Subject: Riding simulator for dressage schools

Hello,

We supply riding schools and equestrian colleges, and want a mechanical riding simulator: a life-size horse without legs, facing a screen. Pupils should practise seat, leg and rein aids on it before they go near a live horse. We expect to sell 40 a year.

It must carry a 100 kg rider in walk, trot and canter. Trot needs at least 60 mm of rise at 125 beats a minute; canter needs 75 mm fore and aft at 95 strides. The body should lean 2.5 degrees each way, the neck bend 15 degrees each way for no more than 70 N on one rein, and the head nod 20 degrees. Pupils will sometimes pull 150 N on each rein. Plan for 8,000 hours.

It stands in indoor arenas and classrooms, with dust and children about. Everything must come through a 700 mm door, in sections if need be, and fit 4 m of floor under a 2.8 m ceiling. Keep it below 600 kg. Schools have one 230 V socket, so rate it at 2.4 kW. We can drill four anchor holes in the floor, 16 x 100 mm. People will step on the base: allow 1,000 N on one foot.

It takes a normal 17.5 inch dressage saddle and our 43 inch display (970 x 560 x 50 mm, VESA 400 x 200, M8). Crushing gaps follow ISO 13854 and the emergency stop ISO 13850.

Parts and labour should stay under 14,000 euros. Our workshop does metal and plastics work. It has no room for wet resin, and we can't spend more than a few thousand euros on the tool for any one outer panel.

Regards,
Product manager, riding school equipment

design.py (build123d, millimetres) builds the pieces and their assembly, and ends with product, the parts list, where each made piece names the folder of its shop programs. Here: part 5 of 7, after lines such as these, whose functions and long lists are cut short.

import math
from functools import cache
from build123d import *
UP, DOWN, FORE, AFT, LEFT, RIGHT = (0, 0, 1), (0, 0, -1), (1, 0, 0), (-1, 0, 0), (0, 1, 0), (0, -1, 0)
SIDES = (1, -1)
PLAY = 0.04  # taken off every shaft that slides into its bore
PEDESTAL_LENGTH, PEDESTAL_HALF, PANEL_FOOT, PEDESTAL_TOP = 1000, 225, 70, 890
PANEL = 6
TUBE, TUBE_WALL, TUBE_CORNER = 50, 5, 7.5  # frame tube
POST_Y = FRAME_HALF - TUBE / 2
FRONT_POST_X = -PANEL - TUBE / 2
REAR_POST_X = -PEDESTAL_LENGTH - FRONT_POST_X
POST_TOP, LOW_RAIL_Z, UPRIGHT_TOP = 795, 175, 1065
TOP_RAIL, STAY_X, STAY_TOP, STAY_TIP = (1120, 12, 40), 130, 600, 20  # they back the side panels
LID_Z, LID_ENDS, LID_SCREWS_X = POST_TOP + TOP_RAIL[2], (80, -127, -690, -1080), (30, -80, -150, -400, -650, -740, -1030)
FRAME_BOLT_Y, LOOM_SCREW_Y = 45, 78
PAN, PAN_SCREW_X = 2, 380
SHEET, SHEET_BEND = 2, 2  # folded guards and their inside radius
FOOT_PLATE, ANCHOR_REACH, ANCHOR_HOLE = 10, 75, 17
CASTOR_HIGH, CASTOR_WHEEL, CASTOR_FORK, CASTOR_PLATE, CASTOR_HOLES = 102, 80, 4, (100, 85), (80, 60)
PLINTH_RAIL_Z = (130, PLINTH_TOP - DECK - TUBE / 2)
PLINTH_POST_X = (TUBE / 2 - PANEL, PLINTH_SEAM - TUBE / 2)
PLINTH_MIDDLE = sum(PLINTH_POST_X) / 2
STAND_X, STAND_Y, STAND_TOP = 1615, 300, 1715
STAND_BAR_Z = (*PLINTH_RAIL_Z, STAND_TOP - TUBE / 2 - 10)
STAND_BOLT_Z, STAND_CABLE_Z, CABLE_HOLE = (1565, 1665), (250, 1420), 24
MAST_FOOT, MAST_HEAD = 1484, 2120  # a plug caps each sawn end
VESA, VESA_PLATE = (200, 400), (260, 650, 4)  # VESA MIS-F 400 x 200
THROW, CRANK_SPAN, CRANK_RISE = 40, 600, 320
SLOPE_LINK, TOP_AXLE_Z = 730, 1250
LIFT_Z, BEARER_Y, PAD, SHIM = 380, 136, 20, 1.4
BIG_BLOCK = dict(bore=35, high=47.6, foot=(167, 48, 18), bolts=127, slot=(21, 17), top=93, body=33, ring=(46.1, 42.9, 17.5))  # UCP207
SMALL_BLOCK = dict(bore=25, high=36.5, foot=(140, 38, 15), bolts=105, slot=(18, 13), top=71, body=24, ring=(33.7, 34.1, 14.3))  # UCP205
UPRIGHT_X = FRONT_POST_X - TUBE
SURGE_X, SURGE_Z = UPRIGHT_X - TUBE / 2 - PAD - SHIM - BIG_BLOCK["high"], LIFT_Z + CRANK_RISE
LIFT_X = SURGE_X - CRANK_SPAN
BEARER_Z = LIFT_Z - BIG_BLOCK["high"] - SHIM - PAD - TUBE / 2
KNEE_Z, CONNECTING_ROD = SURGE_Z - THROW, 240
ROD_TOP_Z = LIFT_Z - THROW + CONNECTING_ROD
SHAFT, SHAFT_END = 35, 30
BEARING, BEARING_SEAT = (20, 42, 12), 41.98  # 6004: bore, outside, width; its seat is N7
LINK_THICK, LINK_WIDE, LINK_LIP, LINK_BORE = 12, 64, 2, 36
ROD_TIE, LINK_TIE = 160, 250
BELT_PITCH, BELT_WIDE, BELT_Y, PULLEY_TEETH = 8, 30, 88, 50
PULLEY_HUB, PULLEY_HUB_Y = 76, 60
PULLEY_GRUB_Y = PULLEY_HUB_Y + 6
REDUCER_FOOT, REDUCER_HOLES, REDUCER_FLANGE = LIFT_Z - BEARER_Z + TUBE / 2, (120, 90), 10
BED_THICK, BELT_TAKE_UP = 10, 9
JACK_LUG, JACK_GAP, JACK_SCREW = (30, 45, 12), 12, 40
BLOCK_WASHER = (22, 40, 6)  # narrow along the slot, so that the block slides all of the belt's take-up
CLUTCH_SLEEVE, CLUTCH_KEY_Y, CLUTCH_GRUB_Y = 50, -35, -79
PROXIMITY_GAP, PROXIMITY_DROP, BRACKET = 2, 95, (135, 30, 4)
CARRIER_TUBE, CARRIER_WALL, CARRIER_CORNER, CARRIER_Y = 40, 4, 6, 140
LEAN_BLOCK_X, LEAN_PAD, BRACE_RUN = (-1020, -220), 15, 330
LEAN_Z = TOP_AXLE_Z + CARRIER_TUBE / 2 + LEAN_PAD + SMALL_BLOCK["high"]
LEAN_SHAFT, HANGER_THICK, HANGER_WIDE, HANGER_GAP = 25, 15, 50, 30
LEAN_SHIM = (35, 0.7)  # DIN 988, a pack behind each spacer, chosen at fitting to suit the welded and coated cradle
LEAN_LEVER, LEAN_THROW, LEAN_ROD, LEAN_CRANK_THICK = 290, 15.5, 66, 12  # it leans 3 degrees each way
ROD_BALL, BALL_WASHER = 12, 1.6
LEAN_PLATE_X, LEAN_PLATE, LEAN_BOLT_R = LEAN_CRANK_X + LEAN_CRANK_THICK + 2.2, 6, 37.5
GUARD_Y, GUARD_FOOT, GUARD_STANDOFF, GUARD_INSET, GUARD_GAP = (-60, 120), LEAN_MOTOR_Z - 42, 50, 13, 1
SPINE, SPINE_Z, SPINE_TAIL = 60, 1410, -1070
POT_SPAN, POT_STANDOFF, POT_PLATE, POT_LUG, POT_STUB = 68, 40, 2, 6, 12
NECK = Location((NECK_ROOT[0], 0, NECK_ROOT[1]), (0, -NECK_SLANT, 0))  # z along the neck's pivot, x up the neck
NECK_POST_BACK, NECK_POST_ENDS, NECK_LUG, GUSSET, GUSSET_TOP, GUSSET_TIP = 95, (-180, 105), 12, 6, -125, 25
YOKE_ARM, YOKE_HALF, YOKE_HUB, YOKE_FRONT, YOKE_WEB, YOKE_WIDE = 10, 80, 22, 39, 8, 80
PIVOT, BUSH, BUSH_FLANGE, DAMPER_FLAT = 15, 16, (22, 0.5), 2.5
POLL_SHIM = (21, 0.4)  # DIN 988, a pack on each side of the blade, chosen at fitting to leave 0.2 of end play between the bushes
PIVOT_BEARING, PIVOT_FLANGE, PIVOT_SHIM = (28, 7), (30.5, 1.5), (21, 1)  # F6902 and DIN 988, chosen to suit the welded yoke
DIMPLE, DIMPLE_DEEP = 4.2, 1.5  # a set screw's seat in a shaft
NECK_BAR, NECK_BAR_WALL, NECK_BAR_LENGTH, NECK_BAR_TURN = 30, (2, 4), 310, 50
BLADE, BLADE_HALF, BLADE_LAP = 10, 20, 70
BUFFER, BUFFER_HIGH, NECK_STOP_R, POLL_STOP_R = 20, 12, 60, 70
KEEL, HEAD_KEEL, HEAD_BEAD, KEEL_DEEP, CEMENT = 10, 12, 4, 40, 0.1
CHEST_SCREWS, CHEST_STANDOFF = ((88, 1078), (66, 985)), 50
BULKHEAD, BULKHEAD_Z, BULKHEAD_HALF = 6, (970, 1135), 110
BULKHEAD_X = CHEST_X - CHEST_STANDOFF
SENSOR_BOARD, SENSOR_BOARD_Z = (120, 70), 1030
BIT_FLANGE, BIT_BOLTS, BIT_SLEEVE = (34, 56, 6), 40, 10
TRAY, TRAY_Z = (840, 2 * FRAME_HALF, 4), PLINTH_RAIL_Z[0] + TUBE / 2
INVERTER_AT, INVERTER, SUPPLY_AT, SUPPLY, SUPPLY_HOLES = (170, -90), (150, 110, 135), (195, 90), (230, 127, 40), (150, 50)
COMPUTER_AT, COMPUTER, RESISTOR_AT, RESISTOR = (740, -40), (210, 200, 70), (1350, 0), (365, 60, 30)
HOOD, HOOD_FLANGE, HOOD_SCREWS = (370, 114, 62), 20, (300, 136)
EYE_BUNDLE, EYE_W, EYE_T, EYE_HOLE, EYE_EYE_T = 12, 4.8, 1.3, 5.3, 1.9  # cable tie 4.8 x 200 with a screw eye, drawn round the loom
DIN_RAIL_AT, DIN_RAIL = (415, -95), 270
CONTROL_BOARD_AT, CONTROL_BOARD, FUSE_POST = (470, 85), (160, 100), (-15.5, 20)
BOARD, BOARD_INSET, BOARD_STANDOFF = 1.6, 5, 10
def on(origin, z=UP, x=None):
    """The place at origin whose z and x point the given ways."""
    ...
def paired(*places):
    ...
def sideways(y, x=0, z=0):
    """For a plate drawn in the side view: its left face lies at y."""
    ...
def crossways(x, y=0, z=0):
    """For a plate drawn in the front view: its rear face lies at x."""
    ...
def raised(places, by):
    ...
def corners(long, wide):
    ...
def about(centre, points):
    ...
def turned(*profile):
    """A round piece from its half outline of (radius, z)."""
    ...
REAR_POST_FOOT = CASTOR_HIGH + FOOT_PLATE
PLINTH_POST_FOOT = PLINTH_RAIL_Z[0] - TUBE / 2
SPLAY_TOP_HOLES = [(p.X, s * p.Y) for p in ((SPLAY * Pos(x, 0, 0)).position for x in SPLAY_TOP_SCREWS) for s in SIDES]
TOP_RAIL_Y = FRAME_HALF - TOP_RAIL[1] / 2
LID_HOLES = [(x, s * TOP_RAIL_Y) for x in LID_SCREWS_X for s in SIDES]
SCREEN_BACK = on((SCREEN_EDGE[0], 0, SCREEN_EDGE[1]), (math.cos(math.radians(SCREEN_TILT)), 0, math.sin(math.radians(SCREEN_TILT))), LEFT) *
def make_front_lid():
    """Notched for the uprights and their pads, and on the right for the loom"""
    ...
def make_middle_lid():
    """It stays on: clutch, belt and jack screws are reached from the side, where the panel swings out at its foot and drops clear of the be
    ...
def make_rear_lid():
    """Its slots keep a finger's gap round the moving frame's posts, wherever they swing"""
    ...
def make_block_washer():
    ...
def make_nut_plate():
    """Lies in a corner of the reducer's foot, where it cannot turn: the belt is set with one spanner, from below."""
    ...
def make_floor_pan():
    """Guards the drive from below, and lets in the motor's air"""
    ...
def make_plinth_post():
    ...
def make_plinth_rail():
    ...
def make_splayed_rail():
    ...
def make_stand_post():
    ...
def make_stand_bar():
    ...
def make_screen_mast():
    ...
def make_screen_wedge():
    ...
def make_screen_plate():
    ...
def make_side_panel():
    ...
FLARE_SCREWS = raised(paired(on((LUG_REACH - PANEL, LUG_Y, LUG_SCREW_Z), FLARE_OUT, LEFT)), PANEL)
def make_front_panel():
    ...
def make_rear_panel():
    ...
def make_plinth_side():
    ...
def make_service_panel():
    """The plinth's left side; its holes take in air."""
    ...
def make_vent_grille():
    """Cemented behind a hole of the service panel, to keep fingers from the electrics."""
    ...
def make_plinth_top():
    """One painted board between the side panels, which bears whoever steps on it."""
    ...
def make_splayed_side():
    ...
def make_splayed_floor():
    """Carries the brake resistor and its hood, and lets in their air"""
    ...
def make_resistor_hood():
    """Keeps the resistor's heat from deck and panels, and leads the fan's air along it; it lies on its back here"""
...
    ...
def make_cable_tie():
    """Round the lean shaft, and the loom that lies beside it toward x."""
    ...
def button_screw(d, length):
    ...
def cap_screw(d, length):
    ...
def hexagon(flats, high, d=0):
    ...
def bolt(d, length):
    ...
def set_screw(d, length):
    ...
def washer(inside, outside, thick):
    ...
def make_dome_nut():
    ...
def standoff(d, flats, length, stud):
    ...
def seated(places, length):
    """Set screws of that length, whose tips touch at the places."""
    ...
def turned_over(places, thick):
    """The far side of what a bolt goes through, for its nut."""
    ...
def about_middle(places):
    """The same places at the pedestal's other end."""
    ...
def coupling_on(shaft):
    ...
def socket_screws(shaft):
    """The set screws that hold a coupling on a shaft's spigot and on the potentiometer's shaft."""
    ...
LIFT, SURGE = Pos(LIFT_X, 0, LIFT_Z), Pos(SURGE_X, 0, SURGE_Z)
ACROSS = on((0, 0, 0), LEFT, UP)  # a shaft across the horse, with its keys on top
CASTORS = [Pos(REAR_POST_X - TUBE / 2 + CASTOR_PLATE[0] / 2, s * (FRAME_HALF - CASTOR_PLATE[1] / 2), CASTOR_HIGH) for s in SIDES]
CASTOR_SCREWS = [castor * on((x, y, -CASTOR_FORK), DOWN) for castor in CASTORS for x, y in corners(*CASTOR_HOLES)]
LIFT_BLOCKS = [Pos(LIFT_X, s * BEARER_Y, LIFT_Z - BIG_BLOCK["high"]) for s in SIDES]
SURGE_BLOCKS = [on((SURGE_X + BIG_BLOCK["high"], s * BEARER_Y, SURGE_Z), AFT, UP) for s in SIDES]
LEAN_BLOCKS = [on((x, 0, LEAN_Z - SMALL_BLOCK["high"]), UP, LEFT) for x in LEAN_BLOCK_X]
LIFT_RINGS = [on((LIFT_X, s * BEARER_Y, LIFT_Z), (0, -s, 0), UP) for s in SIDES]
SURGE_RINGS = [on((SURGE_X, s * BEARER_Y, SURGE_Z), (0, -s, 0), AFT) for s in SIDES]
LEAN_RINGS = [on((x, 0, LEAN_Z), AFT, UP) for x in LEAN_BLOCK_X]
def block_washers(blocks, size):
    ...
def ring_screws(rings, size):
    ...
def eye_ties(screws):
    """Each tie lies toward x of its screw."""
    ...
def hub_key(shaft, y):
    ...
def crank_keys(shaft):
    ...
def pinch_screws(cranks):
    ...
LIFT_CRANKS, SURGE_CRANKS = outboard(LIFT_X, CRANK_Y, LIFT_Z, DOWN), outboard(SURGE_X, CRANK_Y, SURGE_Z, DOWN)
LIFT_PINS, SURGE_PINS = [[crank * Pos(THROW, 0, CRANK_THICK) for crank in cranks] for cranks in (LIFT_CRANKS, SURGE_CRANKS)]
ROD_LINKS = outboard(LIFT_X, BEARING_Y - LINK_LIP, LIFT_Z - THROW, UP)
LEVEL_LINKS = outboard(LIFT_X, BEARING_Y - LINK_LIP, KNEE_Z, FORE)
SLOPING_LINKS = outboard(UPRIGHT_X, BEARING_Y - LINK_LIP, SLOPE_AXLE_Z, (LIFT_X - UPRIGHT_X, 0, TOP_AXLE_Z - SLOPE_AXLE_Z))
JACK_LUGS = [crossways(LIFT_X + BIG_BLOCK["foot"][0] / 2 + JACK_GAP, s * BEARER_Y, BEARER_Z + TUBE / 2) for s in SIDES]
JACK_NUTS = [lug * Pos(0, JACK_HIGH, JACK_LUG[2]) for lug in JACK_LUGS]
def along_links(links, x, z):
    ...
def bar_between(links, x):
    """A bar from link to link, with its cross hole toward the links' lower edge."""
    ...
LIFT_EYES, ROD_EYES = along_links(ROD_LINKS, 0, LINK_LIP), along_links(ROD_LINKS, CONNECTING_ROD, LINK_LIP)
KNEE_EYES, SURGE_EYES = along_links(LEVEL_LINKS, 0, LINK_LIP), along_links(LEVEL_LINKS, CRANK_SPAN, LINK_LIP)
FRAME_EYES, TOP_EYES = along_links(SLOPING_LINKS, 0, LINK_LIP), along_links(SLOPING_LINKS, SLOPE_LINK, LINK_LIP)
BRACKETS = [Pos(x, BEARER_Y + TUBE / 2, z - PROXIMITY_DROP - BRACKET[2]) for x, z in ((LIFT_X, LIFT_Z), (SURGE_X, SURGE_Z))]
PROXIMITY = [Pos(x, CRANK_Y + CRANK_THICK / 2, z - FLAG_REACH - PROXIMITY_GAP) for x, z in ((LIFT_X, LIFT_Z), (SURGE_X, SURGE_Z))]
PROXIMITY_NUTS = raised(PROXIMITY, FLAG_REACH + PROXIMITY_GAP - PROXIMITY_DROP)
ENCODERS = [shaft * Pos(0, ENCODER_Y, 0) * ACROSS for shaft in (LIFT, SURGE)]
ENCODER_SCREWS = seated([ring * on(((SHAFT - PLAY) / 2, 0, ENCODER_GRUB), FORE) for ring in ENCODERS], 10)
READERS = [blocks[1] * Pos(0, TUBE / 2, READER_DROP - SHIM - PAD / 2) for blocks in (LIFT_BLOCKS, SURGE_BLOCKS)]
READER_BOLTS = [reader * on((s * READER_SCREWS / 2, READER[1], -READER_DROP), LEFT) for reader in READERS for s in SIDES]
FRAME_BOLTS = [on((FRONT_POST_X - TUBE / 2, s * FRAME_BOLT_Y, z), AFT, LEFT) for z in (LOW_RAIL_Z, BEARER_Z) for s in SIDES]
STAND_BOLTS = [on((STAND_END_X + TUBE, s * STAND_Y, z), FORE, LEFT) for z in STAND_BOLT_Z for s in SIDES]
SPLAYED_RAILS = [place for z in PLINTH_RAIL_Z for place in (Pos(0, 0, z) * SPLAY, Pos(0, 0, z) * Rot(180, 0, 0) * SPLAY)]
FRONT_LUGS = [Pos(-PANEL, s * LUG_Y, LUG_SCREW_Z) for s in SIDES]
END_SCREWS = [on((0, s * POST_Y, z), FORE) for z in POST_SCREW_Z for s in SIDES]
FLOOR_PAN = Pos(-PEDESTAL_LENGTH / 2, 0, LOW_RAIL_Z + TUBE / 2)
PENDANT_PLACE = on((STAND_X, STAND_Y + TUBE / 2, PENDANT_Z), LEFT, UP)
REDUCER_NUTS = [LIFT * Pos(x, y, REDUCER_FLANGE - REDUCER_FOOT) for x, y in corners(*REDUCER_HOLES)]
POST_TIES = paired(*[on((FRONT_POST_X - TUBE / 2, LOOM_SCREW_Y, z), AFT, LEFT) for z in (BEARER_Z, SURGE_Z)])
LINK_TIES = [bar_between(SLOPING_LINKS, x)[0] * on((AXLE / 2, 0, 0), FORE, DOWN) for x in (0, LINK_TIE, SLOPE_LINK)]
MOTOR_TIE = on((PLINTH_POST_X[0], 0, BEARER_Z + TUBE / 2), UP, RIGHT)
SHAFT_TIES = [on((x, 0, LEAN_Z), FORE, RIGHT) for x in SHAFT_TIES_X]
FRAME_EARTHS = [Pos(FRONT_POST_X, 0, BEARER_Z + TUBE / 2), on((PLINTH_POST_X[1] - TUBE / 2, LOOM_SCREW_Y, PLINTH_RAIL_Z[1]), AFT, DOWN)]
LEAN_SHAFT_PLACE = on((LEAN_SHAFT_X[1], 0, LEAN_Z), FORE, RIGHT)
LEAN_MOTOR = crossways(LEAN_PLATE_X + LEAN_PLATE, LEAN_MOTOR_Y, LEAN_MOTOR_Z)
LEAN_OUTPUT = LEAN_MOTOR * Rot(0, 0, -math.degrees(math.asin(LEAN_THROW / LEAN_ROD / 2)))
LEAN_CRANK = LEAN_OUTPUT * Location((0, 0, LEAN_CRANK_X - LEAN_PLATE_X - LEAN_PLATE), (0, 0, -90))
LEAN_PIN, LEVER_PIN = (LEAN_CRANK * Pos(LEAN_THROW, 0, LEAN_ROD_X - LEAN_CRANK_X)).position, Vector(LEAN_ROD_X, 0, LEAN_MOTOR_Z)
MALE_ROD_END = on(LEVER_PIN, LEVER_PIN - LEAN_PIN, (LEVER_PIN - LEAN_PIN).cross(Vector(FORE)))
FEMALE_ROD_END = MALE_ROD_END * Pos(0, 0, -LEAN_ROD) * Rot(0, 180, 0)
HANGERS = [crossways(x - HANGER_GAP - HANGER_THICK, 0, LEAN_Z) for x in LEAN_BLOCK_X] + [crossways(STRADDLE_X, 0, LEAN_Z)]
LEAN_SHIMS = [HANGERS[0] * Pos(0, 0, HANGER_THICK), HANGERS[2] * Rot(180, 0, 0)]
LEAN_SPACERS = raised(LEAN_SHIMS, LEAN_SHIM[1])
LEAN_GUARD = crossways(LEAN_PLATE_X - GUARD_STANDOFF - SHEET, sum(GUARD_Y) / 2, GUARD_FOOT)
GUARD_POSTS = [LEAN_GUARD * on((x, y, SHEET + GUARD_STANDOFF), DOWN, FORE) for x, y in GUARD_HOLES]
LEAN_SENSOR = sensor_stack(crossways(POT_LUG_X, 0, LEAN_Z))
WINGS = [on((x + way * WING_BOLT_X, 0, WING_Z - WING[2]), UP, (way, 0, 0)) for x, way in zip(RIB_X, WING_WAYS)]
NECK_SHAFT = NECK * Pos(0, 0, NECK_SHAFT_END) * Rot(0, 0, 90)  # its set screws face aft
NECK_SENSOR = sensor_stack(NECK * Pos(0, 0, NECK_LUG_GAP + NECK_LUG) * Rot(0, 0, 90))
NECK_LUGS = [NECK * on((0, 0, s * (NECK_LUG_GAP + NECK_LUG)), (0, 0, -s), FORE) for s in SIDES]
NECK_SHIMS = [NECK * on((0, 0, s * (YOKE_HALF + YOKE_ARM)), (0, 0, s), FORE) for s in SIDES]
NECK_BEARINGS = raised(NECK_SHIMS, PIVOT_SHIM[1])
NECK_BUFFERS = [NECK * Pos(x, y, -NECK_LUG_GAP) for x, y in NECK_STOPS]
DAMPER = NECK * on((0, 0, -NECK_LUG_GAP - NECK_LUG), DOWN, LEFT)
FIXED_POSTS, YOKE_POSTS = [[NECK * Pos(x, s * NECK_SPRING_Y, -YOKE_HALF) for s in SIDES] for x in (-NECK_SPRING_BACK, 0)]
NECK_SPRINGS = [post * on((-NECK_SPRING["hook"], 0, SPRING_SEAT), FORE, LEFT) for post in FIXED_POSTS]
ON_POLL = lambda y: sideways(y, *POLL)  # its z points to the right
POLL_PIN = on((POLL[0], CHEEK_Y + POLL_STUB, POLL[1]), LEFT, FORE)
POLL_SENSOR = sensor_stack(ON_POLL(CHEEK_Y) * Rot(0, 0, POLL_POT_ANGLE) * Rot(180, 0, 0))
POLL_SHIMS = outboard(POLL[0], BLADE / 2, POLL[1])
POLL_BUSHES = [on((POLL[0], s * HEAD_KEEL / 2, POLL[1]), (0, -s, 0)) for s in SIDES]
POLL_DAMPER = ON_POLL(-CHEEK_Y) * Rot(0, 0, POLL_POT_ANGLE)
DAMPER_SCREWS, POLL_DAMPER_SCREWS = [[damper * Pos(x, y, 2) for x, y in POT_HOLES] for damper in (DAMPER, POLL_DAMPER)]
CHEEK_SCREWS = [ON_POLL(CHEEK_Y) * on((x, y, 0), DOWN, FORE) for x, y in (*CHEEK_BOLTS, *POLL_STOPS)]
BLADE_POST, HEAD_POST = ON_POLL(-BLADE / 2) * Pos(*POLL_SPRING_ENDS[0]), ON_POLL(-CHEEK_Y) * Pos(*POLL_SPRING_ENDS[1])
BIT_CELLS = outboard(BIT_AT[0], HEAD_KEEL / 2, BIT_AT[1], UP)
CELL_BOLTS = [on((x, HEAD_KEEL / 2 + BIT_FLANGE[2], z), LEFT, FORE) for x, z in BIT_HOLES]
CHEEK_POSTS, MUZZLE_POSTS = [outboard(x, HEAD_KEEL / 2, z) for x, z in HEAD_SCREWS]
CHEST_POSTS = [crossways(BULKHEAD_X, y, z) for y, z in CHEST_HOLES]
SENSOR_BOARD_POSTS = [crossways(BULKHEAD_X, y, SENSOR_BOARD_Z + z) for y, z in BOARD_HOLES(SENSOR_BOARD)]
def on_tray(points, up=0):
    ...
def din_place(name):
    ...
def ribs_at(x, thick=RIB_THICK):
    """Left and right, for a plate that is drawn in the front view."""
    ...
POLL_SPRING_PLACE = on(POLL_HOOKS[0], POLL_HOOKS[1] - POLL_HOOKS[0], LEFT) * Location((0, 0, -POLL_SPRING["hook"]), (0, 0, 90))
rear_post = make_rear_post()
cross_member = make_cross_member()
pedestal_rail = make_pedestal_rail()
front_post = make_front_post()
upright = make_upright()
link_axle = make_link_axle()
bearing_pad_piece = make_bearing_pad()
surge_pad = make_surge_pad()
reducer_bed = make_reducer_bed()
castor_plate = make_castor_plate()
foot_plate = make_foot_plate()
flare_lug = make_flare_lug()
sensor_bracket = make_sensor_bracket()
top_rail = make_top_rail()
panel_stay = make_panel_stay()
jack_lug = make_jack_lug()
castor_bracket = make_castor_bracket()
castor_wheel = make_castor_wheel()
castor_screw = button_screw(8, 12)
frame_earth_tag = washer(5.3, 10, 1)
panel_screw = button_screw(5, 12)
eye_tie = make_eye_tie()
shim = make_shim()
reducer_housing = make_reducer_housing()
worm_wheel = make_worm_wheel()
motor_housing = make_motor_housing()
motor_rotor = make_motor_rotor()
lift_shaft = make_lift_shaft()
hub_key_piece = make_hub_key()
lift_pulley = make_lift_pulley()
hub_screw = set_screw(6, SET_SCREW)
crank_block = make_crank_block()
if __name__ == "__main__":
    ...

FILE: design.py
    crank_block_ring = make_crank_block_ring()
    ring_screw = set_screw(6, 6)
    crank_key = make_crank_key()
    crank = make_crank()
    crank_pin = make_crank_pin()
    pinch_screw = cap_screw(10, 45)
    jack_nut = hexagon(16, 5, 10)
    jack_screw = bolt(10, JACK_SCREW)
    nut_plate = make_nut_plate()
    foot_washer = washer(10.5, 20, 2)
    reducer_bolt = bolt(10, 35)
    block_washer = make_block_washer()
    block_bolt = bolt(12, 40)
    surge_shaft = make_surge_shaft()
    clutch_field = make_clutch_field()
    clutch_output = make_clutch_output()
    clutch_input = make_clutch_input()
    surge_pulley = make_surge_pulley()
    clutch_bolt = bolt(10, 70)
    belt = make_belt()
    proximity_nut = hexagon(18, 6, 12)
    proximity_sensor = make_proximity_sensor()
    encoder_ring = make_encoder_ring()
    encoder_screw = set_screw(4, 10)
    encoder_reader = make_encoder_reader()
    reader_screw = cap_screw(4, 20)
    carrier_rail = make_carrier_rail()
    carrier_cross = make_carrier_cross()
    carrier_post = make_carrier_post()
    knee_axle = make_knee_axle()
    carrier_brace = make_carrier_brace()
    lean_pad = make_lean_pad()
    lean_motor_plate = make_lean_motor_plate()
    lean_sensor_lug = make_lean_sensor_lug()
    connecting_rod = make_connecting_rod()
    bearing_outer = make_bearing_outer()
    bearing_inner = make_bearing_inner()
    narrow_tie = make_narrow_tie()
    tie_screw = button_screw(8, 25)
    axle_washer = washer(8.4, 24, 2)
    axle_screw = button_screw(8, 16)
    level_link = make_level_link()
    front_lid = make_front_lid()
    middle_lid = make_middle_lid()
    rear_lid = make_rear_lid()
    lid_screw = button_screw(5, 10)
    sloping_link = make_sloping_link()
    lean_block = make_lean_block()
    lean_block_ring = make_lean_block_ring()
    foot_bolt = bolt(10, 30)
    lean_motor = make_lean_motor()
    lean_motor_shaft = make_lean_motor_shaft()
    short_screw = button_screw(6, 20)
    lean_crank = make_lean_crank()
    pivot_screw = set_screw(4, 10)
    spine = make_spine()
    wing = make_wing()
    lean_lever = make_lean_lever()
    front_hanger = make_front_hanger()
    neck_post = make_neck_post()
    neck_gusset = make_neck_gusset()
    bulkhead = make_bulkhead()
    neck_lug = make_neck_lug()
    spring_bar = make_spring_bar()
    lean_spacer = make_lean_spacer()
    lean_shim = washer(LEAN_SHAFT, *LEAN_SHIM)
    lean_shaft = make_lean_shaft()
    ball_washer = washer(8.4, 16, BALL_WASHER)
    male_rod_end = make_male_rod_end()
    rod_end_ball = make_rod_end_ball()
    rod_nut = hexagon(13, 4, 8)
    female_rod_end = make_female_rod_end()
    guard_standoff = standoff(5, 8, GUARD_STANDOFF, 6)
    lean_guard = make_lean_guard()
    guard_screw = lid_screw
    sensor_standoff = standoff(5, 8, POT_STANDOFF, 8)
    sensor_plate = make_sensor_plate()
    potentiometer = make_potentiometer()
    potentiometer_shaft = make_potentiometer_shaft()
    potentiometer_nut = hexagon(11, 2.5, 8)
    coupling = make_coupling()
    socket_screw = set_screw(4, 5)
    pivot_outer = make_pivot_outer()
    pivot_inner = make_pivot_inner()
    pivot_shim = washer(PIVOT, *PIVOT_SHIM)
    poll_shim = washer(PIVOT, *POLL_SHIM)
    pivot_bush = make_pivot_bush()
    buffer = make_buffer()
    spring_post_piece = make_spring_post()
    yoke_web = make_yoke_web()
    upper_yoke_arm = make_upper_yoke_arm()
    lower_yoke_arm = make_lower_yoke_arm()
    neck_bar = make_neck_bar()
    blade = make_blade()
    neck_shaft = make_neck_shaft()
    neck_spring = make_neck_spring()
    damper_case = make_damper_case()
    damper_rotor = make_damper_rotor()
    damper_screw = button_screw(5, 8)
    poll_pin = make_poll_pin()
    cheek_plate = make_cheek_plate()
    head_keel = make_head_keel()
    through_screw = button_screw(6, 35)
    lock_nut = hexagon(10, 7, 6)
    cell_sleeve = washer(6.4, BIT_SLEEVE, HEAD_KEEL)
    cell_bolt = through_screw
    cell_nut = lock_nut
    bit_load_cell = make_bit_load_cell()
    post_stud = turned((0, -28), (2.5, -28), (2.5, 0), (0, 0))
    cheek_post = make_cheek_post()
    muzzle_post = make_muzzle_post()
    long_spring_post = make_long_spring_post()
    poll_spring = make_poll_spring()
    plinth_post = make_plinth_post()
    plinth_rail = make_plinth_rail()
    splayed_rail = make_splayed_rail()
    stand_post = make_stand_post()
    stand_bar = make_stand_bar()
    frame_bolt = bolt(10, 110)
    frame_nut = hexagon(16, 8.4, 10)
    screen_mast = make_screen_mast()
    screen_wedge = make_screen_wedge()
    screen_plate = make_screen_plate()
    dome_nut = make_dome_nut()
    cable_bush = make_cable_bush()
    tube_plug = make_tube_plug()
    screen = make_screen()
    pendant_box = make_pendant_box()
    pendant_mushroom = make_pendant_mushroom()
    tray = make_tray()
    power_supply = make_power_supply()
    case_washer = washer(4.3, 9, 0.8)
    case_screw = button_screw(4, 8)
    inverter = make_inverter()
    computer = make_computer()
    brake_resistor = make_brake_resistor()
    unit_screw = button_screw(4, 6)
    resistor_hood = make_resistor_hood()
    hood_screw = unit_screw
    din_rail = make_din_rail()
    circuit_breaker = make_circuit_breaker()
    contactor = make_contactor()
    safety_relay = make_safety_relay()
    terminal_row = make_terminal_row()
    relay_fuse = make_fuse_terminal()
    coil_fuse = relay_fuse
    fan_fuse = relay_fuse
    earth_tag = washer(4.3, 10, 1)
    board_standoff = standoff(3, 5.5, BOARD_STANDOFF, 6)
    control_board = make_control_board()
    board_screw = button_screw(3, 6)
    sensor_board = make_sensor_board()
    chest_standoff = standoff(5, 8, CHEST_STANDOFF, 8)
    cable_tie = make_cable_tie()
    floor_pan = make_floor_pan()
    splayed_floor = make_splayed_floor()
    front_panel = make_front_panel()
    rear_panel = make_rear_panel()
    side_panel = make_side_panel()
    plinth_side_piece = make_plinth_side()
    service_panel = make_service_panel()
    vent_grille = make_vent_grille()
    splayed_side = make_splayed_side()
    plinth_end = make_plinth_end()
    mains_inlet = make_mains_inlet()
    mains_rocker = make_mains_rocker()
    shell_screw = button_screw(3, 10)
    fan_frame = make_fan_frame()
    fan_rotor = make_fan_rotor()
    fan_screw = button_screw(4, 40)
    fan_nut = hexagon(7, 5, 4)
    plinth_top = make_plinth_top()
    deck_screw = button_screw(5, 20)
    loin_rib = make_loin_rib()
    cantle_rib = make_cantle_rib()
    seat_rib = make_seat_rib()
    girth_rib = make_girth_rib()
    cleat = make_cleat()
    body_screw = cap_screw(8, 16)
    rib_bolt = button_screw(6, 30)
    rib_washer = washer(6.4, 18, 1.6)
    back_keel = make_back_keel()
    left_quarter = make_left_quarter()
    right_quarter = make_right_quarter()
    left_shoulder = make_left_shoulder()
    push_button = make_push_button()
    button_cap = make_button_cap()
    switch_nut = hexagon(25, 3, 22)
    left_girth_end = make_left_girth_end()
    girth_buckle = make_girth_buckle()
    girth_washer = axle_washer
    girth_screw = tie_screw
    girth_nut = hexagon(13, 9.2, 8)
    right_shoulder = make_right_shoulder()
    right_girth_end = make_right_girth_end()
    rump_floor = make_rump_floor()
    chest_floor = make_chest_floor()
    rump_flap = make_rump_flap()
    chest_flap = make_chest_flap()
    belly_batten = make_belly_batten()
    trip_edge = make_trip_edge()
    rim_screw = case_screw
    chest_brow = make_chest_brow()
    chest_plate = make_chest_plate()
    air_port = make_air_port()
    air_tee = make_air_tee()
    key_switch = make_key_switch()
    key_piece = make_key()
    pilot_lamp = make_pilot_lamp()
    crest_keel = make_crest_keel()
    throat_keel = make_throat_keel()
    keel_bolt = cap_screw(6, 80)
    left_neck_shell = make_left_neck_shell()
    right_neck_shell = make_right_neck_shell()
    left_head_shell = make_left_head_shell()
    right_head_shell = make_right_head_shell()
    bit_ring = make_bit_ring()
    bit_clamp = make_bit_clamp()
    clamp_screw = deck_screw
    insert = turned((2, 0), (INSERT / 2, 0), (INSERT / 2, -4.7), (2, -4.7))
    left_neck_cover = make_left_neck_cover()
    right_neck_cover = make_right_neck_cover()
    leg_sensor = make_leg_sensor()
    left_leg_pad = make_left_leg_pad()
    right_leg_pad = make_right_leg_pad()
    air_bag = make_air_bag()
    hatch_cover = make_hatch_cover()
    hatch_screw = unit_screw
    tail = make_tail()
    mane = make_mane()
    grip_mat = make_grip_mat()
    saddle_cloth = make_saddle_cloth()
    rear_billet = make_rear_billet()
    front_billet = make_front_billet()
    saddle = make_saddle()
    stirrup_leather = make_stirrup_leather()
    stirrup_iron = make_stirrup_iron()
    headpiece = make_headpiece()
    throatlatch = make_throatlatch()
    browband = make_browband()
    bridle_buckle = make_bridle_buckle()
    keeper = make_keeper()
    rein_end = make_rein_end()
    stop_button = push_button
    stop_cap = make_stop_cap()

    assembly = Compound(children=[
        # Pedestal frame
        *[on((REAR_POST_X, s * POST_Y, REAR_POST_FOOT), UP, way) * rear_post for s, way in zip(SIDES, (LEFT, AFT))],  # Rear post
        *[Pos(REAR_POST_X, 0, z) * cross_member for z in (LOW_RAIL_Z, BEARER_Z, SURGE_Z)],  # Cross member
        *[on((-PEDESTAL_LENGTH / 2, s * y, z), UP, (s, 0, 0)) * pedestal_rail for y, z in ((POST_Y, LOW_RAIL_Z), (BEARER_Y, BEARER_Z)) for s in SIDES],  # Pedestal rail
        *[on((FRONT_POST_X, s * POST_Y, FOOT_PLATE), UP, way) * front_post for s, way in zip(SIDES, (FORE, RIGHT))],  # Front post
        *[Pos(FRONT_POST_X, 0, z) * cross_member for z in (LOW_RAIL_Z, BEARER_Z, SURGE_Z)],  # Cross member
        *[Pos(UPRIGHT_X, s * BEARER_Y, BEARER_Z + TUBE / 2) * upright for s in SIDES],  # Upright
        *[place * link_axle for place in bar_between(SLOPING_LINKS, 0)],  # Link axle
        *[place * bearing_pad_piece for place in raised(LIFT_BLOCKS, -SHIM - PAD)],  # Bearing pad
        *[place * surge_pad for place in raised(SURGE_BLOCKS, -SHIM - PAD)],  # Surge pad
        Pos(LIFT_X, 0, LIFT_Z - REDUCER_FOOT - BED_THICK) * reducer_bed,  # Reducer bed-1
        *[place * castor_plate for place in CASTORS],  # Castor plate
        *[on((FRONT_POST_X, s * POST_Y, 0), UP, (0, s, 0)) * foot_plate for s in SIDES],  # Foot plate
        *[place * flare_lug for place in FRONT_LUGS],  # Flare lug
        *[place * flare_lug for place in about_middle(FRONT_LUGS)],  # Flare lug
        *[place * sensor_bracket for place in BRACKETS],  # Sensor bracket
        *[Pos(-PEDESTAL_LENGTH / 2, s * TOP_RAIL_Y, POST_TOP + TOP_RAIL[2] / 2) * top_rail for s in SIDES],  # Top rail
        *[place * panel_stay for s in SIDES for place in ribs_at(s * STAY_X - PEDESTAL_LENGTH / 2, PANEL)],  # Panel stay
        *[place * jack_lug for place in JACK_LUGS],  # Jack lug
        *[place * castor_bracket for place in CASTORS],  # Castor bracket
        *[castor * on((0, 0, CASTOR_WHEEL / 2 - CASTOR_HIGH), LEFT) * castor_wheel for castor in CASTORS],  # Castor wheel
        *[place * castor_screw for place in CASTOR_SCREWS],  # Castor screw
        *[place * frame_earth_tag for place in FRAME_EARTHS[:1]],  # Frame earth tag
        *[place * panel_screw for place in raised(FRAME_EARTHS[:1], 1)],  # Panel screw
        *[place * eye_tie for place in eye_ties(POST_TIES)],  # Eye tie
        *[place * panel_screw for place in raised(POST_TIES, EYE_EYE_T)],  # Panel screw
        *[place * shim for place in raised(LIFT_BLOCKS + SURGE_BLOCKS, -SHIM)],  # Shim
        # Lift shaft
        LIFT * reducer_housing,  # Reducer housing-1
        LIFT * ACROSS * worm_wheel,  # Worm wheel-1
        LIFT * MOTOR_AXIS * motor_housing,  # Motor housing-1
        LIFT * MOTOR_AXIS * motor_rotor,  # Motor rotor-1
        LIFT * ACROSS * lift_shaft,  # Lift shaft-1
        *[hub_key(LIFT, y) * hub_key_piece for y in KEY_SEATS_Y["lift"]],  # Hub key
        LIFT * Pos(0, PULLEY_HUB_Y, 0) * ACROSS * lift_pulley,  # Lift pulley-1
        *[place * hub_screw for place in seated([LIFT * on(((SHAFT - PLAY) / 2, PULLEY_GRUB_Y, 0), FORE)], SET_SCREW)],  # Hub screw
        *[place * crank_block for place in LIFT_BLOCKS],  # Crank block
        *[place * crank_block_ring for place in LIFT_RINGS],  # Crank block ring
        *[place * ring_screw for place in ring_screws(LIFT_RINGS, BIG_BLOCK)],  # Ring screw
        *[place * crank_key for place in crank_keys(LIFT)],  # Crank key
        *[place * crank for place in LIFT_CRANKS],  # Crank
        *[place * crank_pin for place in LIFT_PINS],  # Crank pin
        *[place * pinch_screw for place in pinch_screws(LIFT_CRANKS)],  # Pinch screw
        *[place * nut_plate for place in REDUCER_NUTS],  # Nut plate

        *[place * foot_washer for place in turned_over(REDUCER_NUTS, REDUCER_FLANGE + BED_THICK)],  # Foot washer
        *[place * reducer_bolt for place in turned_over(REDUCER_NUTS, REDUCER_FLANGE + BED_THICK + 2)],  # Reducer bolt
        *[place * block_washer for place in block_washers(LIFT_BLOCKS, BIG_BLOCK)],  # Block washer
        *[place * block_bolt for place in raised(block_washers(LIFT_BLOCKS, BIG_BLOCK), BLOCK_WASHER[2])],  # Block bolt
        # Surge shaft
        SURGE * ACROSS * surge_shaft,  # Surge shaft-1
        hub_key(SURGE, CLUTCH_KEY_Y) * hub_key_piece,  # Hub key-3
        SURGE * clutch_field,  # Clutch field-1
        SURGE * ACROSS * clutch_output,  # Clutch output-1
        SURGE * ACROSS * clutch_input,  # Clutch input-1
        *[place * hub_screw for place in seated([SURGE * on(((SHAFT - PLAY) / 2, CLUTCH_GRUB_Y, 0), FORE)], SET_SCREW)],  # Hub screw
        SURGE * Pos(0, PULLEY_HUB_Y, 0) * ACROSS * surge_pulley,  # Surge pulley-1
        *[place * hub_screw for place in seated([SURGE * on((CLUTCH_SLEEVE / 2, PULLEY_GRUB_Y, 0), FORE)], SET_SCREW)],  # Hub screw
        *[place * crank_block for place in SURGE_BLOCKS],  # Crank block
        *[place * crank_block_ring for place in SURGE_RINGS],  # Crank block ring
        *[place * ring_screw for place in ring_screws(SURGE_RINGS, BIG_BLOCK)],  # Ring screw
        *[place * crank_key for place in crank_keys(SURGE)],  # Crank key
        *[place * crank for place in SURGE_CRANKS],  # Crank
        *[place * crank_pin for place in SURGE_PINS],  # Crank pin
        *[place * pinch_screw for place in pinch_screws(SURGE_CRANKS)],  # Pinch screw
        *[place * block_washer for place in block_washers(SURGE_BLOCKS, BIG_BLOCK)],  # Block washer
        *[place * block_bolt for place in raised(block_washers(SURGE_BLOCKS, BIG_BLOCK), BLOCK_WASHER[2])],  # Block bolt
        *[on((-PANEL, s * FRAME_BOLT_Y, SURGE_Z), FORE) * clutch_bolt for s in SIDES],  # Clutch bolt
        LIFT * on((0, BELT_Y, 0), RIGHT, (CRANK_SPAN, 0, CRANK_RISE)) * belt,  # Belt-1
        *[place * jack_nut for place in JACK_NUTS],  # Jack nut
        *[place * jack_screw for place in raised(JACK_NUTS, JACK_SCREW - JACK_GAP - JACK_LUG[2])],  # Jack screw
        *[place * proximity_nut for place in PROXIMITY_NUTS],  # Proximity nut
        *[place * proximity_sensor for place in PROXIMITY],  # Proximity sensor
        *[place * proximity_nut for place in turned_over(PROXIMITY_NUTS, BRACKET[2])],  # Proximity nut
        *[place * encoder_ring for place in ENCODERS],  # Encoder ring
        *[place * encoder_screw for place in ENCODER_SCREWS],  # Encoder screw
        *[place * encoder_reader for place in READERS],  # Encoder reader
        *[place * reader_screw for place in READER_BOLTS],  # Reader screw
        # Moving frame and links
        *[Pos(CARRIER_X, s * CARRIER_Y, TOP_AXLE_Z) * carrier_rail for s in SIDES],  # Carrier rail
        *[Pos(x, 0, TOP_AXLE_Z) * carrier_cross for x in LEAN_BLOCK_X],  # Carrier cross
        *[place * link_axle for place in bar_between(SLOPING_LINKS, SLOPE_LINK)],  # Link axle
        *[Pos(LIFT_X, s * CARRIER_Y, CARRIER_POST_FOOT) * carrier_post for s in SIDES],  # Carrier post
        *[Pos(LIFT_X, 0, z) * ACROSS * knee_axle for z in (KNEE_Z, ROD_TOP_Z)],  # Knee axle
        *[Location((LIFT_X + CARRIER_TUBE / 2, s * CARRIER_Y, CARRIER_UNDER - BRACE_RUN), (0, 45, 0)) * carrier_brace for s in SIDES],  # Carrier brace
        *[place * lean_pad for place in raised(LEAN_BLOCKS, -LEAN_PAD)],  # Lean pad
        LEAN_MOTOR * Pos(0, 0, -LEAN_PLATE) * lean_motor_plate,  # Lean motor plate-1
        crossways(POT_LUG_X - POT_LUG, 0, LEAN_Z) * lean_sensor_lug,  # Lean sensor lug-1
        ROD_LINKS[0] * connecting_rod,  # Connecting rod-1
        *[place * bearing_outer for place in [LIFT_EYES[0], ROD_EYES[0]]],  # Bearing outer
        *[place * bearing_inner for place in [LIFT_EYES[0], ROD_EYES[0]]],  # Bearing inner
        ROD_LINKS[1] * connecting_rod,  # Connecting rod-2
        *[place * bearing_outer for place in [LIFT_EYES[1], ROD_EYES[1]]],  # Bearing outer
        *[place * bearing_inner for place in [LIFT_EYES[1], ROD_EYES[1]]],  # Bearing inner
        *[place * narrow_tie for place in bar_between(ROD_LINKS, ROD_TIE)],  # Narrow tie
        *[place * tie_screw for place in along_links(ROD_LINKS, ROD_TIE, LINK_THICK)],  # Tie screw
        *[place * axle_washer for place in raised(LIFT_EYES + ROD_EYES, BEARING[2])],  # Axle washer
        *[place * axle_screw for place in raised(LIFT_EYES + ROD_EYES, BEARING[2] + 2)],  # Axle screw
        LEVEL_LINKS[0] * level_link,  # Level link-1
        *[place * bearing_outer for place in [KNEE_EYES[0], SURGE_EYES[0]]],  # Bearing outer
        *[place * bearing_inner for place in [KNEE_EYES[0], SURGE_EYES[0]]],  # Bearing inner
        LEVEL_LINKS[1] * level_link,  # Level link-2
        *[place * bearing_outer for place in [KNEE_EYES[1], SURGE_EYES[1]]],  # Bearing outer
        *[place * bearing_inner for place in [KNEE_EYES[1], SURGE_EYES[1]]],  # Bearing inner
        *[place * narrow_tie for place in bar_between(LEVEL_LINKS, LINK_TIE)],  # Narrow tie
        *[place * tie_screw for place in along_links(LEVEL_LINKS, LINK_TIE, LINK_THICK)],  # Tie screw
        *[place * axle_washer for place in raised(KNEE_EYES, BEARING[2])],  # Axle washer
        *[place * axle_screw for place in raised(KNEE_EYES, BEARING[2] + 2)],  # Axle screw
        *[place * axle_washer for place in raised(SURGE_EYES, BEARING[2])],  # Axle washer
        *[place * axle_screw for place in raised(SURGE_EYES, BEARING[2] + 2)],  # Axle screw
        Pos(0, 0, LID_Z) * front_lid,  # Front lid-1
        Pos(0, 0, LID_Z) * middle_lid,  # Middle lid-1
        Pos(0, 0, LID_Z) * rear_lid,  # Rear lid-1
        *[Pos(x, y, LID_Z + PAN) * lid_screw for x, y in LID_HOLES],  # Lid screw
        SLOPING_LINKS[0] * sloping_link,  # Sloping link-1
        *[place * bearing_outer for place in [FRAME_EYES[0], TOP_EYES[0]]],  # Bearing outer
        *[place * bearing_inner for place in [FRAME_EYES[0], TOP_EYES[0]]],  # Bearing inner
        SLOPING_LINKS[1] * sloping_link,  # Sloping link-2
        *[place * bearing_outer for place in [FRAME_EYES[1], TOP_EYES[1]]],  # Bearing outer
        *[place * bearing_inner for place in [FRAME_EYES[1], TOP_EYES[1]]],  # Bearing inner
        *[place * narrow_tie for place in bar_between(SLOPING_LINKS, LINK_TIE)],  # Narrow tie
        *[place * tie_screw for place in along_links(SLOPING_LINKS, LINK_TIE, LINK_THICK)],  # Tie screw
        *[place * axle_washer for place in raised(FRAME_EYES, BEARING[2])],  # Axle washer
        *[place * axle_screw for place in raised(FRAME_EYES, BEARING[2] + 2)],  # Axle screw
        *[place * axle_washer for place in raised(TOP_EYES, BEARING[2])],  # Axle washer
        *[place * axle_screw for place in raised(TOP_EYES, BEARING[2] + 2)],  # Axle screw
        *[place * eye_tie for place in eye_ties(LINK_TIES)],  # Eye tie
        *[place * panel_screw for place in raised(LINK_TIES, EYE_EYE_T)],  # Panel screw
        # Cradle and lean drive
        *[place * lean_block for place in LEAN_BLOCKS],  # Lean block
        *[place * lean_block_ring for place in LEAN_RINGS],  # Lean block ring
        *[place * foot_washer for place in block_washers(LEAN_BLOCKS, SMALL_BLOCK)],  # Foot washer
        *[place * foot_bolt for place in raised(block_washers(LEAN_BLOCKS, SMALL_BLOCK), 2)],  # Foot bolt
        LEAN_MOTOR * lean_motor,  # Lean motor-1
        LEAN_OUTPUT * lean_motor_shaft,  # Lean motor shaft-1
        *[LEAN_MOTOR * on((x, y, -LEAN_PLATE), DOWN) * short_screw for x, y in LEAN_BOLTS],  # Short screw
        LEAN_CRANK * lean_crank,  # Lean crank-1
        *[place * pivot_screw for place in seated([LEAN_CRANK * on((-key_top(LEAN_MOTOR_SHAFT, LEAN_KEY), 0, LEAN_CRANK_THICK / 2), AFT)], 10)],  # Pivot screw
        on((SPINE_TAIL, 0, SPINE_Z), FORE, UP) * Rot(0, 0, 180) * spine,  # Spine-1
        *[place * wing for place in WINGS],  # Wing
        *[place * lean_lever for place in HANGERS[:1]],  # Lean lever
        *[place * front_hanger for place in HANGERS[1:]],  # Front hanger
        NECK * Pos(-NECK_POST_BACK, 0, NECK_POST_ENDS[0]) * neck_post,  # Neck post-1
        *[sideways(y) * neck_gusset for y in (SPINE / 2 + GUSSET, -SPINE / 2)],  # Neck gusset
        crossways(BULKHEAD_X - BULKHEAD) * bulkhead,  # Bulkhead-1
        *[place * neck_lug for place in NECK_LUGS],  # Neck lug
        NECK * Pos(0, 0, -YOKE_HALF - YOKE_ARM) * spring_bar,  # Spring bar-1
        *[place * lean_spacer for place in LEAN_SPACERS],  # Lean spacer
        *[place * lean_shim for place in LEAN_SHIMS],  # Lean shim
        LEAN_SHAFT_PLACE * lean_shaft,  # Lean shaft-1
        *[place * ring_screw for place in ring_screws(LEAN_RINGS, SMALL_BLOCK)],  # Ring screw
        *[place * hub_screw for place in seated([place * on(((LEAN_SHAFT - PLAY) / 2, 0, HANGER_THICK / 2), FORE) for place in HANGERS], SET_SCREW)],  # Hub screw
        on(LEAN_PIN + (ROD_BALL / 2, 0, 0), FORE) * ball_washer,  # Ball washer-1
        on(LEVER_PIN - (ROD_BALL / 2, 0, 0), AFT) * ball_washer,  # Ball washer-2
        MALE_ROD_END * male_rod_end,  # Male rod end-1
        on(LEVER_PIN, FORE) * rod_end_ball,  # Rod end ball-1
        MALE_ROD_END * Pos(0, 0, FEMALE_END - LEAN_ROD) * rod_nut,  # Rod nut-1
        FEMALE_ROD_END * female_rod_end,  # Female rod end-1
        on(LEAN_PIN, FORE) * rod_end_ball,  # Rod end ball-2
        on(LEAN_PIN - (ROD_BALL / 2, 0, 0), AFT) * tie_screw,  # Tie screw-7
        on(LEVER_PIN + (ROD_BALL / 2, 0, 0), FORE) * tie_screw,  # Tie screw-8
        *[place * guard_standoff for place in GUARD_POSTS],  # Guard standoff
        LEAN_GUARD * lean_guard,  # Lean guard-1
        *[place * guard_screw for place in raised(GUARD_POSTS, GUARD_STANDOFF + SHEET)],  # Guard screw
        *[place * sensor_standoff for place in LEAN_SENSOR["posts"]],  # Sensor standoff
        *[place * sensor_plate for place in LEAN_SENSOR["plate"]],  # Sensor plate
        *[place * potentiometer for place in LEAN_SENSOR["body"]],  # Potentiometer
        *[place * potentiometer_shaft for place in LEAN_SENSOR["body"]],  # Potentiometer shaft
        *[place * potentiometer_nut for place in LEAN_SENSOR["nut"]],  # Potentiometer nut
        *[place * panel_screw for place in LEAN_SENSOR["screws"]],  # Panel screw
        coupling_on(LEAN_SHAFT_PLACE) * coupling,  # Coupling-1
        *[place * socket_screw for place in socket_screws(LEAN_SHAFT_PLACE)],  # Socket screw
        # Neck
        *[place * pivot_outer for place in NECK_BEARINGS],  # Pivot outer
        *[place * pivot_inner for place in NECK_BEARINGS],  # Pivot inner
        *[place * pivot_shim for place in NECK_SHIMS],  # Pivot shim
        *[place * buffer for place in NECK_BUFFERS],  # Buffer
        *[place * short_screw for place in raised(NECK_BUFFERS, BUFFER_HIGH)],  # Short screw
        *[place * spring_post_piece for place in FIXED_POSTS],  # Spring post
        *[place * short_screw for place in turned_over(FIXED_POSTS, YOKE_ARM)],  # Short screw
        NECK * crossways(YOKE_FRONT - YOKE_WEB) * yoke_web,  # Yoke web-1
        NECK * Pos(0, 0, YOKE_HALF) * upper_yoke_arm,  # Upper yoke arm-1
        NECK * Pos(0, 0, -YOKE_HALF - YOKE_ARM) * lower_yoke_arm,  # Lower yoke arm-1
        *[BARS * on((0, s * (BLADE + NECK_BAR) / 2, 0), FORE, UP) * neck_bar for s in SIDES],  # Neck bar
        ON_POLL(BLADE / 2) * blade,  # Blade-1
        NECK_SHAFT * neck_shaft,  # Neck shaft-1
        *[place * pivot_screw for place in seated([NECK_SHAFT * dimple for dimple in NECK_DIMPLES], 10 - DIMPLE_DEEP)],  # Pivot screw
        *[place * spring_post_piece for place in YOKE_POSTS],  # Spring post
        *[place * short_screw for place in turned_over(YOKE_POSTS, YOKE_ARM)],  # Short screw
        *[place * neck_spring for place in NECK_SPRINGS],  # Neck spring
        DAMPER * damper_case,  # Damper case-1
        DAMPER * damper_rotor,  # Damper rotor-1
        *[place * panel_screw for place in DAMPER_SCREWS],  # Panel screw
        *[place * sensor_standoff for place in NECK_SENSOR["posts"]],  # Sensor standoff
        *[place * sensor_plate for place in NECK_SENSOR["plate"]],  # Sensor plate
        *[place * potentiometer for place in NECK_SENSOR["body"]],  # Potentiometer
        *[place * potentiometer_shaft for place in NECK_SENSOR["body"]],  # Potentiometer shaft
        *[place * potentiometer_nut for place in NECK_SENSOR["nut"]],  # Potentiometer nut
        *[place * panel_screw for place in NECK_SENSOR["screws"]],  # Panel screw
        coupling_on(NECK_SHAFT) * coupling,  # Coupling-2
        *[place * socket_screw for place in socket_screws(NECK_SHAFT)],  # Socket screw
        # Head frame
        POLL_PIN * poll_pin,  # Poll pin-1
        *[place * pivot_screw for place in seated([POLL_PIN * dimple for dimple in POLL_DIMPLES], 10 - DIMPLE_DEEP)],  # Pivot screw
        *[place * poll_shim for place in POLL_SHIMS],  # Poll shim
        ON_POLL(-HEAD_KEEL / 2) * cheek_plate,  # Cheek plate-1
        POLL_BUSHES[1] * pivot_bush,  # Pivot bush-1
        ON_POLL(HEAD_KEEL / 2) * head_keel,  # Head keel-1
        *[ON_POLL(HEAD_KEEL / 2) * Pos(x, y) * buffer for x, y in POLL_STOPS],  # Buffer
        ON_POLL(CHEEK_Y) * cheek_plate,  # Cheek plate-2
        POLL_BUSHES[0] * pivot_bush,  # Pivot bush-2
        *[place * through_screw for place in CHEEK_SCREWS],  # Through screw
        *[place * lock_nut for place in turned_over(CHEEK_SCREWS, 2 * CHEEK_Y)],  # Lock nut
        *[place * through_screw for place in turned_over([HEAD_POST], 2 * CHEEK_Y)],  # Through screw
        HEAD_POST * spring_post_piece,  # Spring post-5
        POLL_DAMPER * damper_case,  # Damper case-2
        ON_POLL(-CHEEK_Y) * damper_rotor,  # Damper rotor-2
        *[place * damper_screw for place in POLL_DAMPER_SCREWS],  # Damper screw
        *[sideways(HEAD_KEEL / 2, x, z) * cell_sleeve for x, z in BIT_HOLES],  # Cell sleeve
        *[place * bit_load_cell for place in BIT_CELLS],  # Bit load cell
        *[place * cell_bolt for place in CELL_BOLTS],  # Cell bolt
        *[place * cell_nut for place in turned_over(CELL_BOLTS, HEAD_KEEL + 2 * BIT_FLANGE[2])],  # Cell nut
        *[place * post_stud for place in raised([CHEEK_POSTS[0], MUZZLE_POSTS[0]], 8)],  # Post stud
        *[place * cheek_post for place in CHEEK_POSTS],  # Cheek post
        *[place * muzzle_post for place in MUZZLE_POSTS],  # Muzzle post
        BLADE_POST * long_spring_post,  # Long spring post-1
        *[place * short_screw for place in turned_over([BLADE_POST], BLADE)],  # Short screw
        POLL_SPRING_PLACE * poll_spring,  # Poll spring-1
        *[place * sensor_standoff for place in POLL_SENSOR["posts"]],  # Sensor standoff
        *[place * sensor_plate for place in POLL_SENSOR["plate"]],  # Sensor plate
        *[place * potentiometer for place in POLL_SENSOR["body"]],  # Potentiometer
        *[place * potentiometer_shaft for place in POLL_SENSOR["body"]],  # Potentiometer shaft
        *[place * potentiometer_nut for place in POLL_SENSOR["nut"]],  # Potentiometer nut
        *[place * panel_screw for place in POLL_SENSOR["screws"]],  # Panel screw
        coupling_on(POLL_PIN) * coupling,  # Coupling-3
        *[place * socket_screw for place in socket_screws(POLL_PIN)],  # Socket screw
        # Plinth, stand and screen
        *[on((x, s * POST_Y, PLINTH_POST_FOOT), UP, (s, 0, 0)) * plinth_post for x in PLINTH_POST_X for s in SIDES],  # Plinth post
        *[Pos(x, 0, z) * cross_member for x, levels in zip(PLINTH_POST_X, ((LOW_RAIL_Z, BEARER_Z), PLINTH_RAIL_Z)) for z in levels],  # Cross member
        *[on((PLINTH_MIDDLE, s * POST_Y, z), UP, (s, 0, 0)) * plinth_rail for z in PLINTH_RAIL_Z for s in SIDES],  # Plinth rail
        *[place * splayed_rail for place in SPLAYED_RAILS],  # Splayed rail
        *[on((STAND_X, s * STAND_Y, FOOT_PLATE), UP, (s, 0, 0)) * stand_post for s in SIDES],  # Stand post
        *[Pos(STAND_X, 0, z) * stand_bar for z in STAND_BAR_Z],  # Stand bar
        *[Pos(STAND_X, s * STAND_Y, 0) * foot_plate for s in SIDES],  # Foot plate
        *[place * frame_bolt for place in FRAME_BOLTS],  # Frame bolt
        *[place * frame_nut for place in turned_over(FRAME_BOLTS, 2 * TUBE)],  # Frame nut
        *[Pos(STAND_X + TUBE, s * STAND_Y, MAST_FOOT) * screen_mast for s in SIDES],  # Screen mast
        Pos(STAND_X + TUBE, 0, MAST_HEAD - TUBE) * stand_bar,  # Stand bar-4
        *[sideways(s * STAND_Y + PANEL / 2) * screen_wedge for s in SIDES],  # Screen wedge
        SCREEN_BACK * screen_plate,  # Screen plate-1
        *[place * frame_bolt for place in STAND_BOLTS],  # Frame bolt
        *[place * dome_nut for place in turned_over(STAND_BOLTS, 2 * TUBE)],  # Dome nut
        *[place * cable_bush for place in paired(*[on((STAND_X, STAND_Y - TUBE / 2, z), RIGHT) for z in STAND_CABLE_Z])],  # Cable bush
        *[Pos(x, s * STAND_Y, z) * tube_plug for x, z in ((STAND_X, STAND_TOP), (STAND_X + TUBE, MAST_HEAD)) for s in SIDES],  # Tube plug
        *[on((STAND_X + TUBE, s * STAND_Y, MAST_FOOT), DOWN, FORE) * tube_plug for s in SIDES],  # Tube plug
        SCREEN_BACK * screen,  # Screen-1
        *[SCREEN_BACK * Pos(x, y, VESA_PLATE[2]) * axle_screw for x, y in corners(*VESA[::-1])],  # Axle screw
        PENDANT_PLACE * pendant_box,  # Pendant box-1
        PENDANT_PLACE * pendant_mushroom,  # Pendant mushroom-1
        # Electrics
        Pos(0, 0, TRAY_Z) * tray,  # Tray-1
        *[place * power_supply for place in on_tray([SUPPLY_AT])],  # Power supply
        *[place * case_washer for place in turned_over(on_tray(SUPPLY_SCREWS), TRAY[2])],  # Case washer
        *[place * case_screw for place in turned_over(on_tray(SUPPLY_SCREWS), TRAY[2] + 0.8)],  # Case screw
        *[place * inverter for place in on_tray([INVERTER_AT])],  # Inverter
        *[place * computer for place in on_tray([COMPUTER_AT])],  # Computer
        *[place * brake_resistor for place in on_tray([RESISTOR_AT])],  # Brake resistor
        *[place * unit_screw for place in on_tray(UNIT_SCREWS + about(RESISTOR_AT, tab_holes(RESISTOR)), TAB)],  # Unit screw
        *[place * din_rail for place in on_tray([DIN_RAIL_AT])],  # DIN rail
        *[place * circuit_breaker for place in din_place("breaker")],  # Circuit breaker
        *[place * contactor for place in din_place("contactor") + din_place("24 V contactor")],  # Contactor
        *[place * safety_relay for place in din_place("relay")],  # Safety relay
        *[place * terminal_row for place in din_place("terminals")],  # Terminal row
        *[place * relay_fuse for place in din_place("relay fuse")],  # Relay fuse
        *[place * coil_fuse for place in din_place("coil fuse")],  # Coil fuse
        *[place * fan_fuse for place in din_place("fan fuse")],  # Fan fuse
        *[place * earth_tag for place in on_tray([EARTH_STUD_AT])],  # Earth tag
        *[place * unit_screw for place in on_tray([*RAIL_SCREWS, EARTH_STUD_AT], 1)],  # Unit screw
        *[place * board_standoff for place in on_tray(CONTROL_BOARD_POSTS)],  # Board standoff

        *[place * control_board for place in on_tray([CONTROL_BOARD_AT], BOARD_STANDOFF)],  # Control board
        *[place * board_screw for place in on_tray(CONTROL_BOARD_POSTS, BOARD_STANDOFF + BOARD)],  # Board screw
        *[place * panel_screw for place in on_tray(TRAY_SCREWS)],  # Panel screw
        *[place * board_standoff for place in SENSOR_BOARD_POSTS],  # Board standoff
        crossways(BULKHEAD_X + BOARD_STANDOFF, 0, SENSOR_BOARD_Z) * sensor_board,  # Sensor board-1
        *[place * board_screw for place in raised(SENSOR_BOARD_POSTS, BOARD_STANDOFF + BOARD)],  # Board screw
        *[place * chest_standoff for place in CHEST_POSTS],  # Chest standoff
        *[place * frame_earth_tag for place in FRAME_EARTHS[1:]],  # Frame earth tag
        *[place * panel_screw for place in raised(FRAME_EARTHS[1:], 1)],  # Panel screw
        *[place * eye_tie for place in eye_ties([MOTOR_TIE])],  # Eye tie
        *[place * panel_screw for place in raised([MOTOR_TIE], EYE_EYE_T)],  # Panel screw
        *[place * cable_tie for place in SHAFT_TIES],  # Cable tie
        # Panels
        FLOOR_PAN * floor_pan,  # Floor pan-1
        *[FLOOR_PAN * Pos(x, y, PAN) * panel_screw for x, y in corners(2 * PAN_SCREW_X, 2 * POST_Y)],  # Panel screw
        Pos(0, 0, TRAY_Z) * splayed_floor,  # Splayed floor-1
        *[place * Rot(180, 0, 0) * resistor_hood for place in on_tray([RESISTOR_AT], HOOD[2])],  # Resistor hood
        *[place * hood_screw for place in on_tray(about(RESISTOR_AT, corners(*HOOD_SCREWS)), SHEET)],  # Hood screw
        *[place * panel_screw for place in on_tray(SPLAY_TOP_HOLES)],  # Panel screw
        Pos(0, 0, 0) * front_panel,  # Front panel-1
        *[place * panel_screw for place in END_SCREWS[2:] + FLARE_SCREWS],  # Panel screw
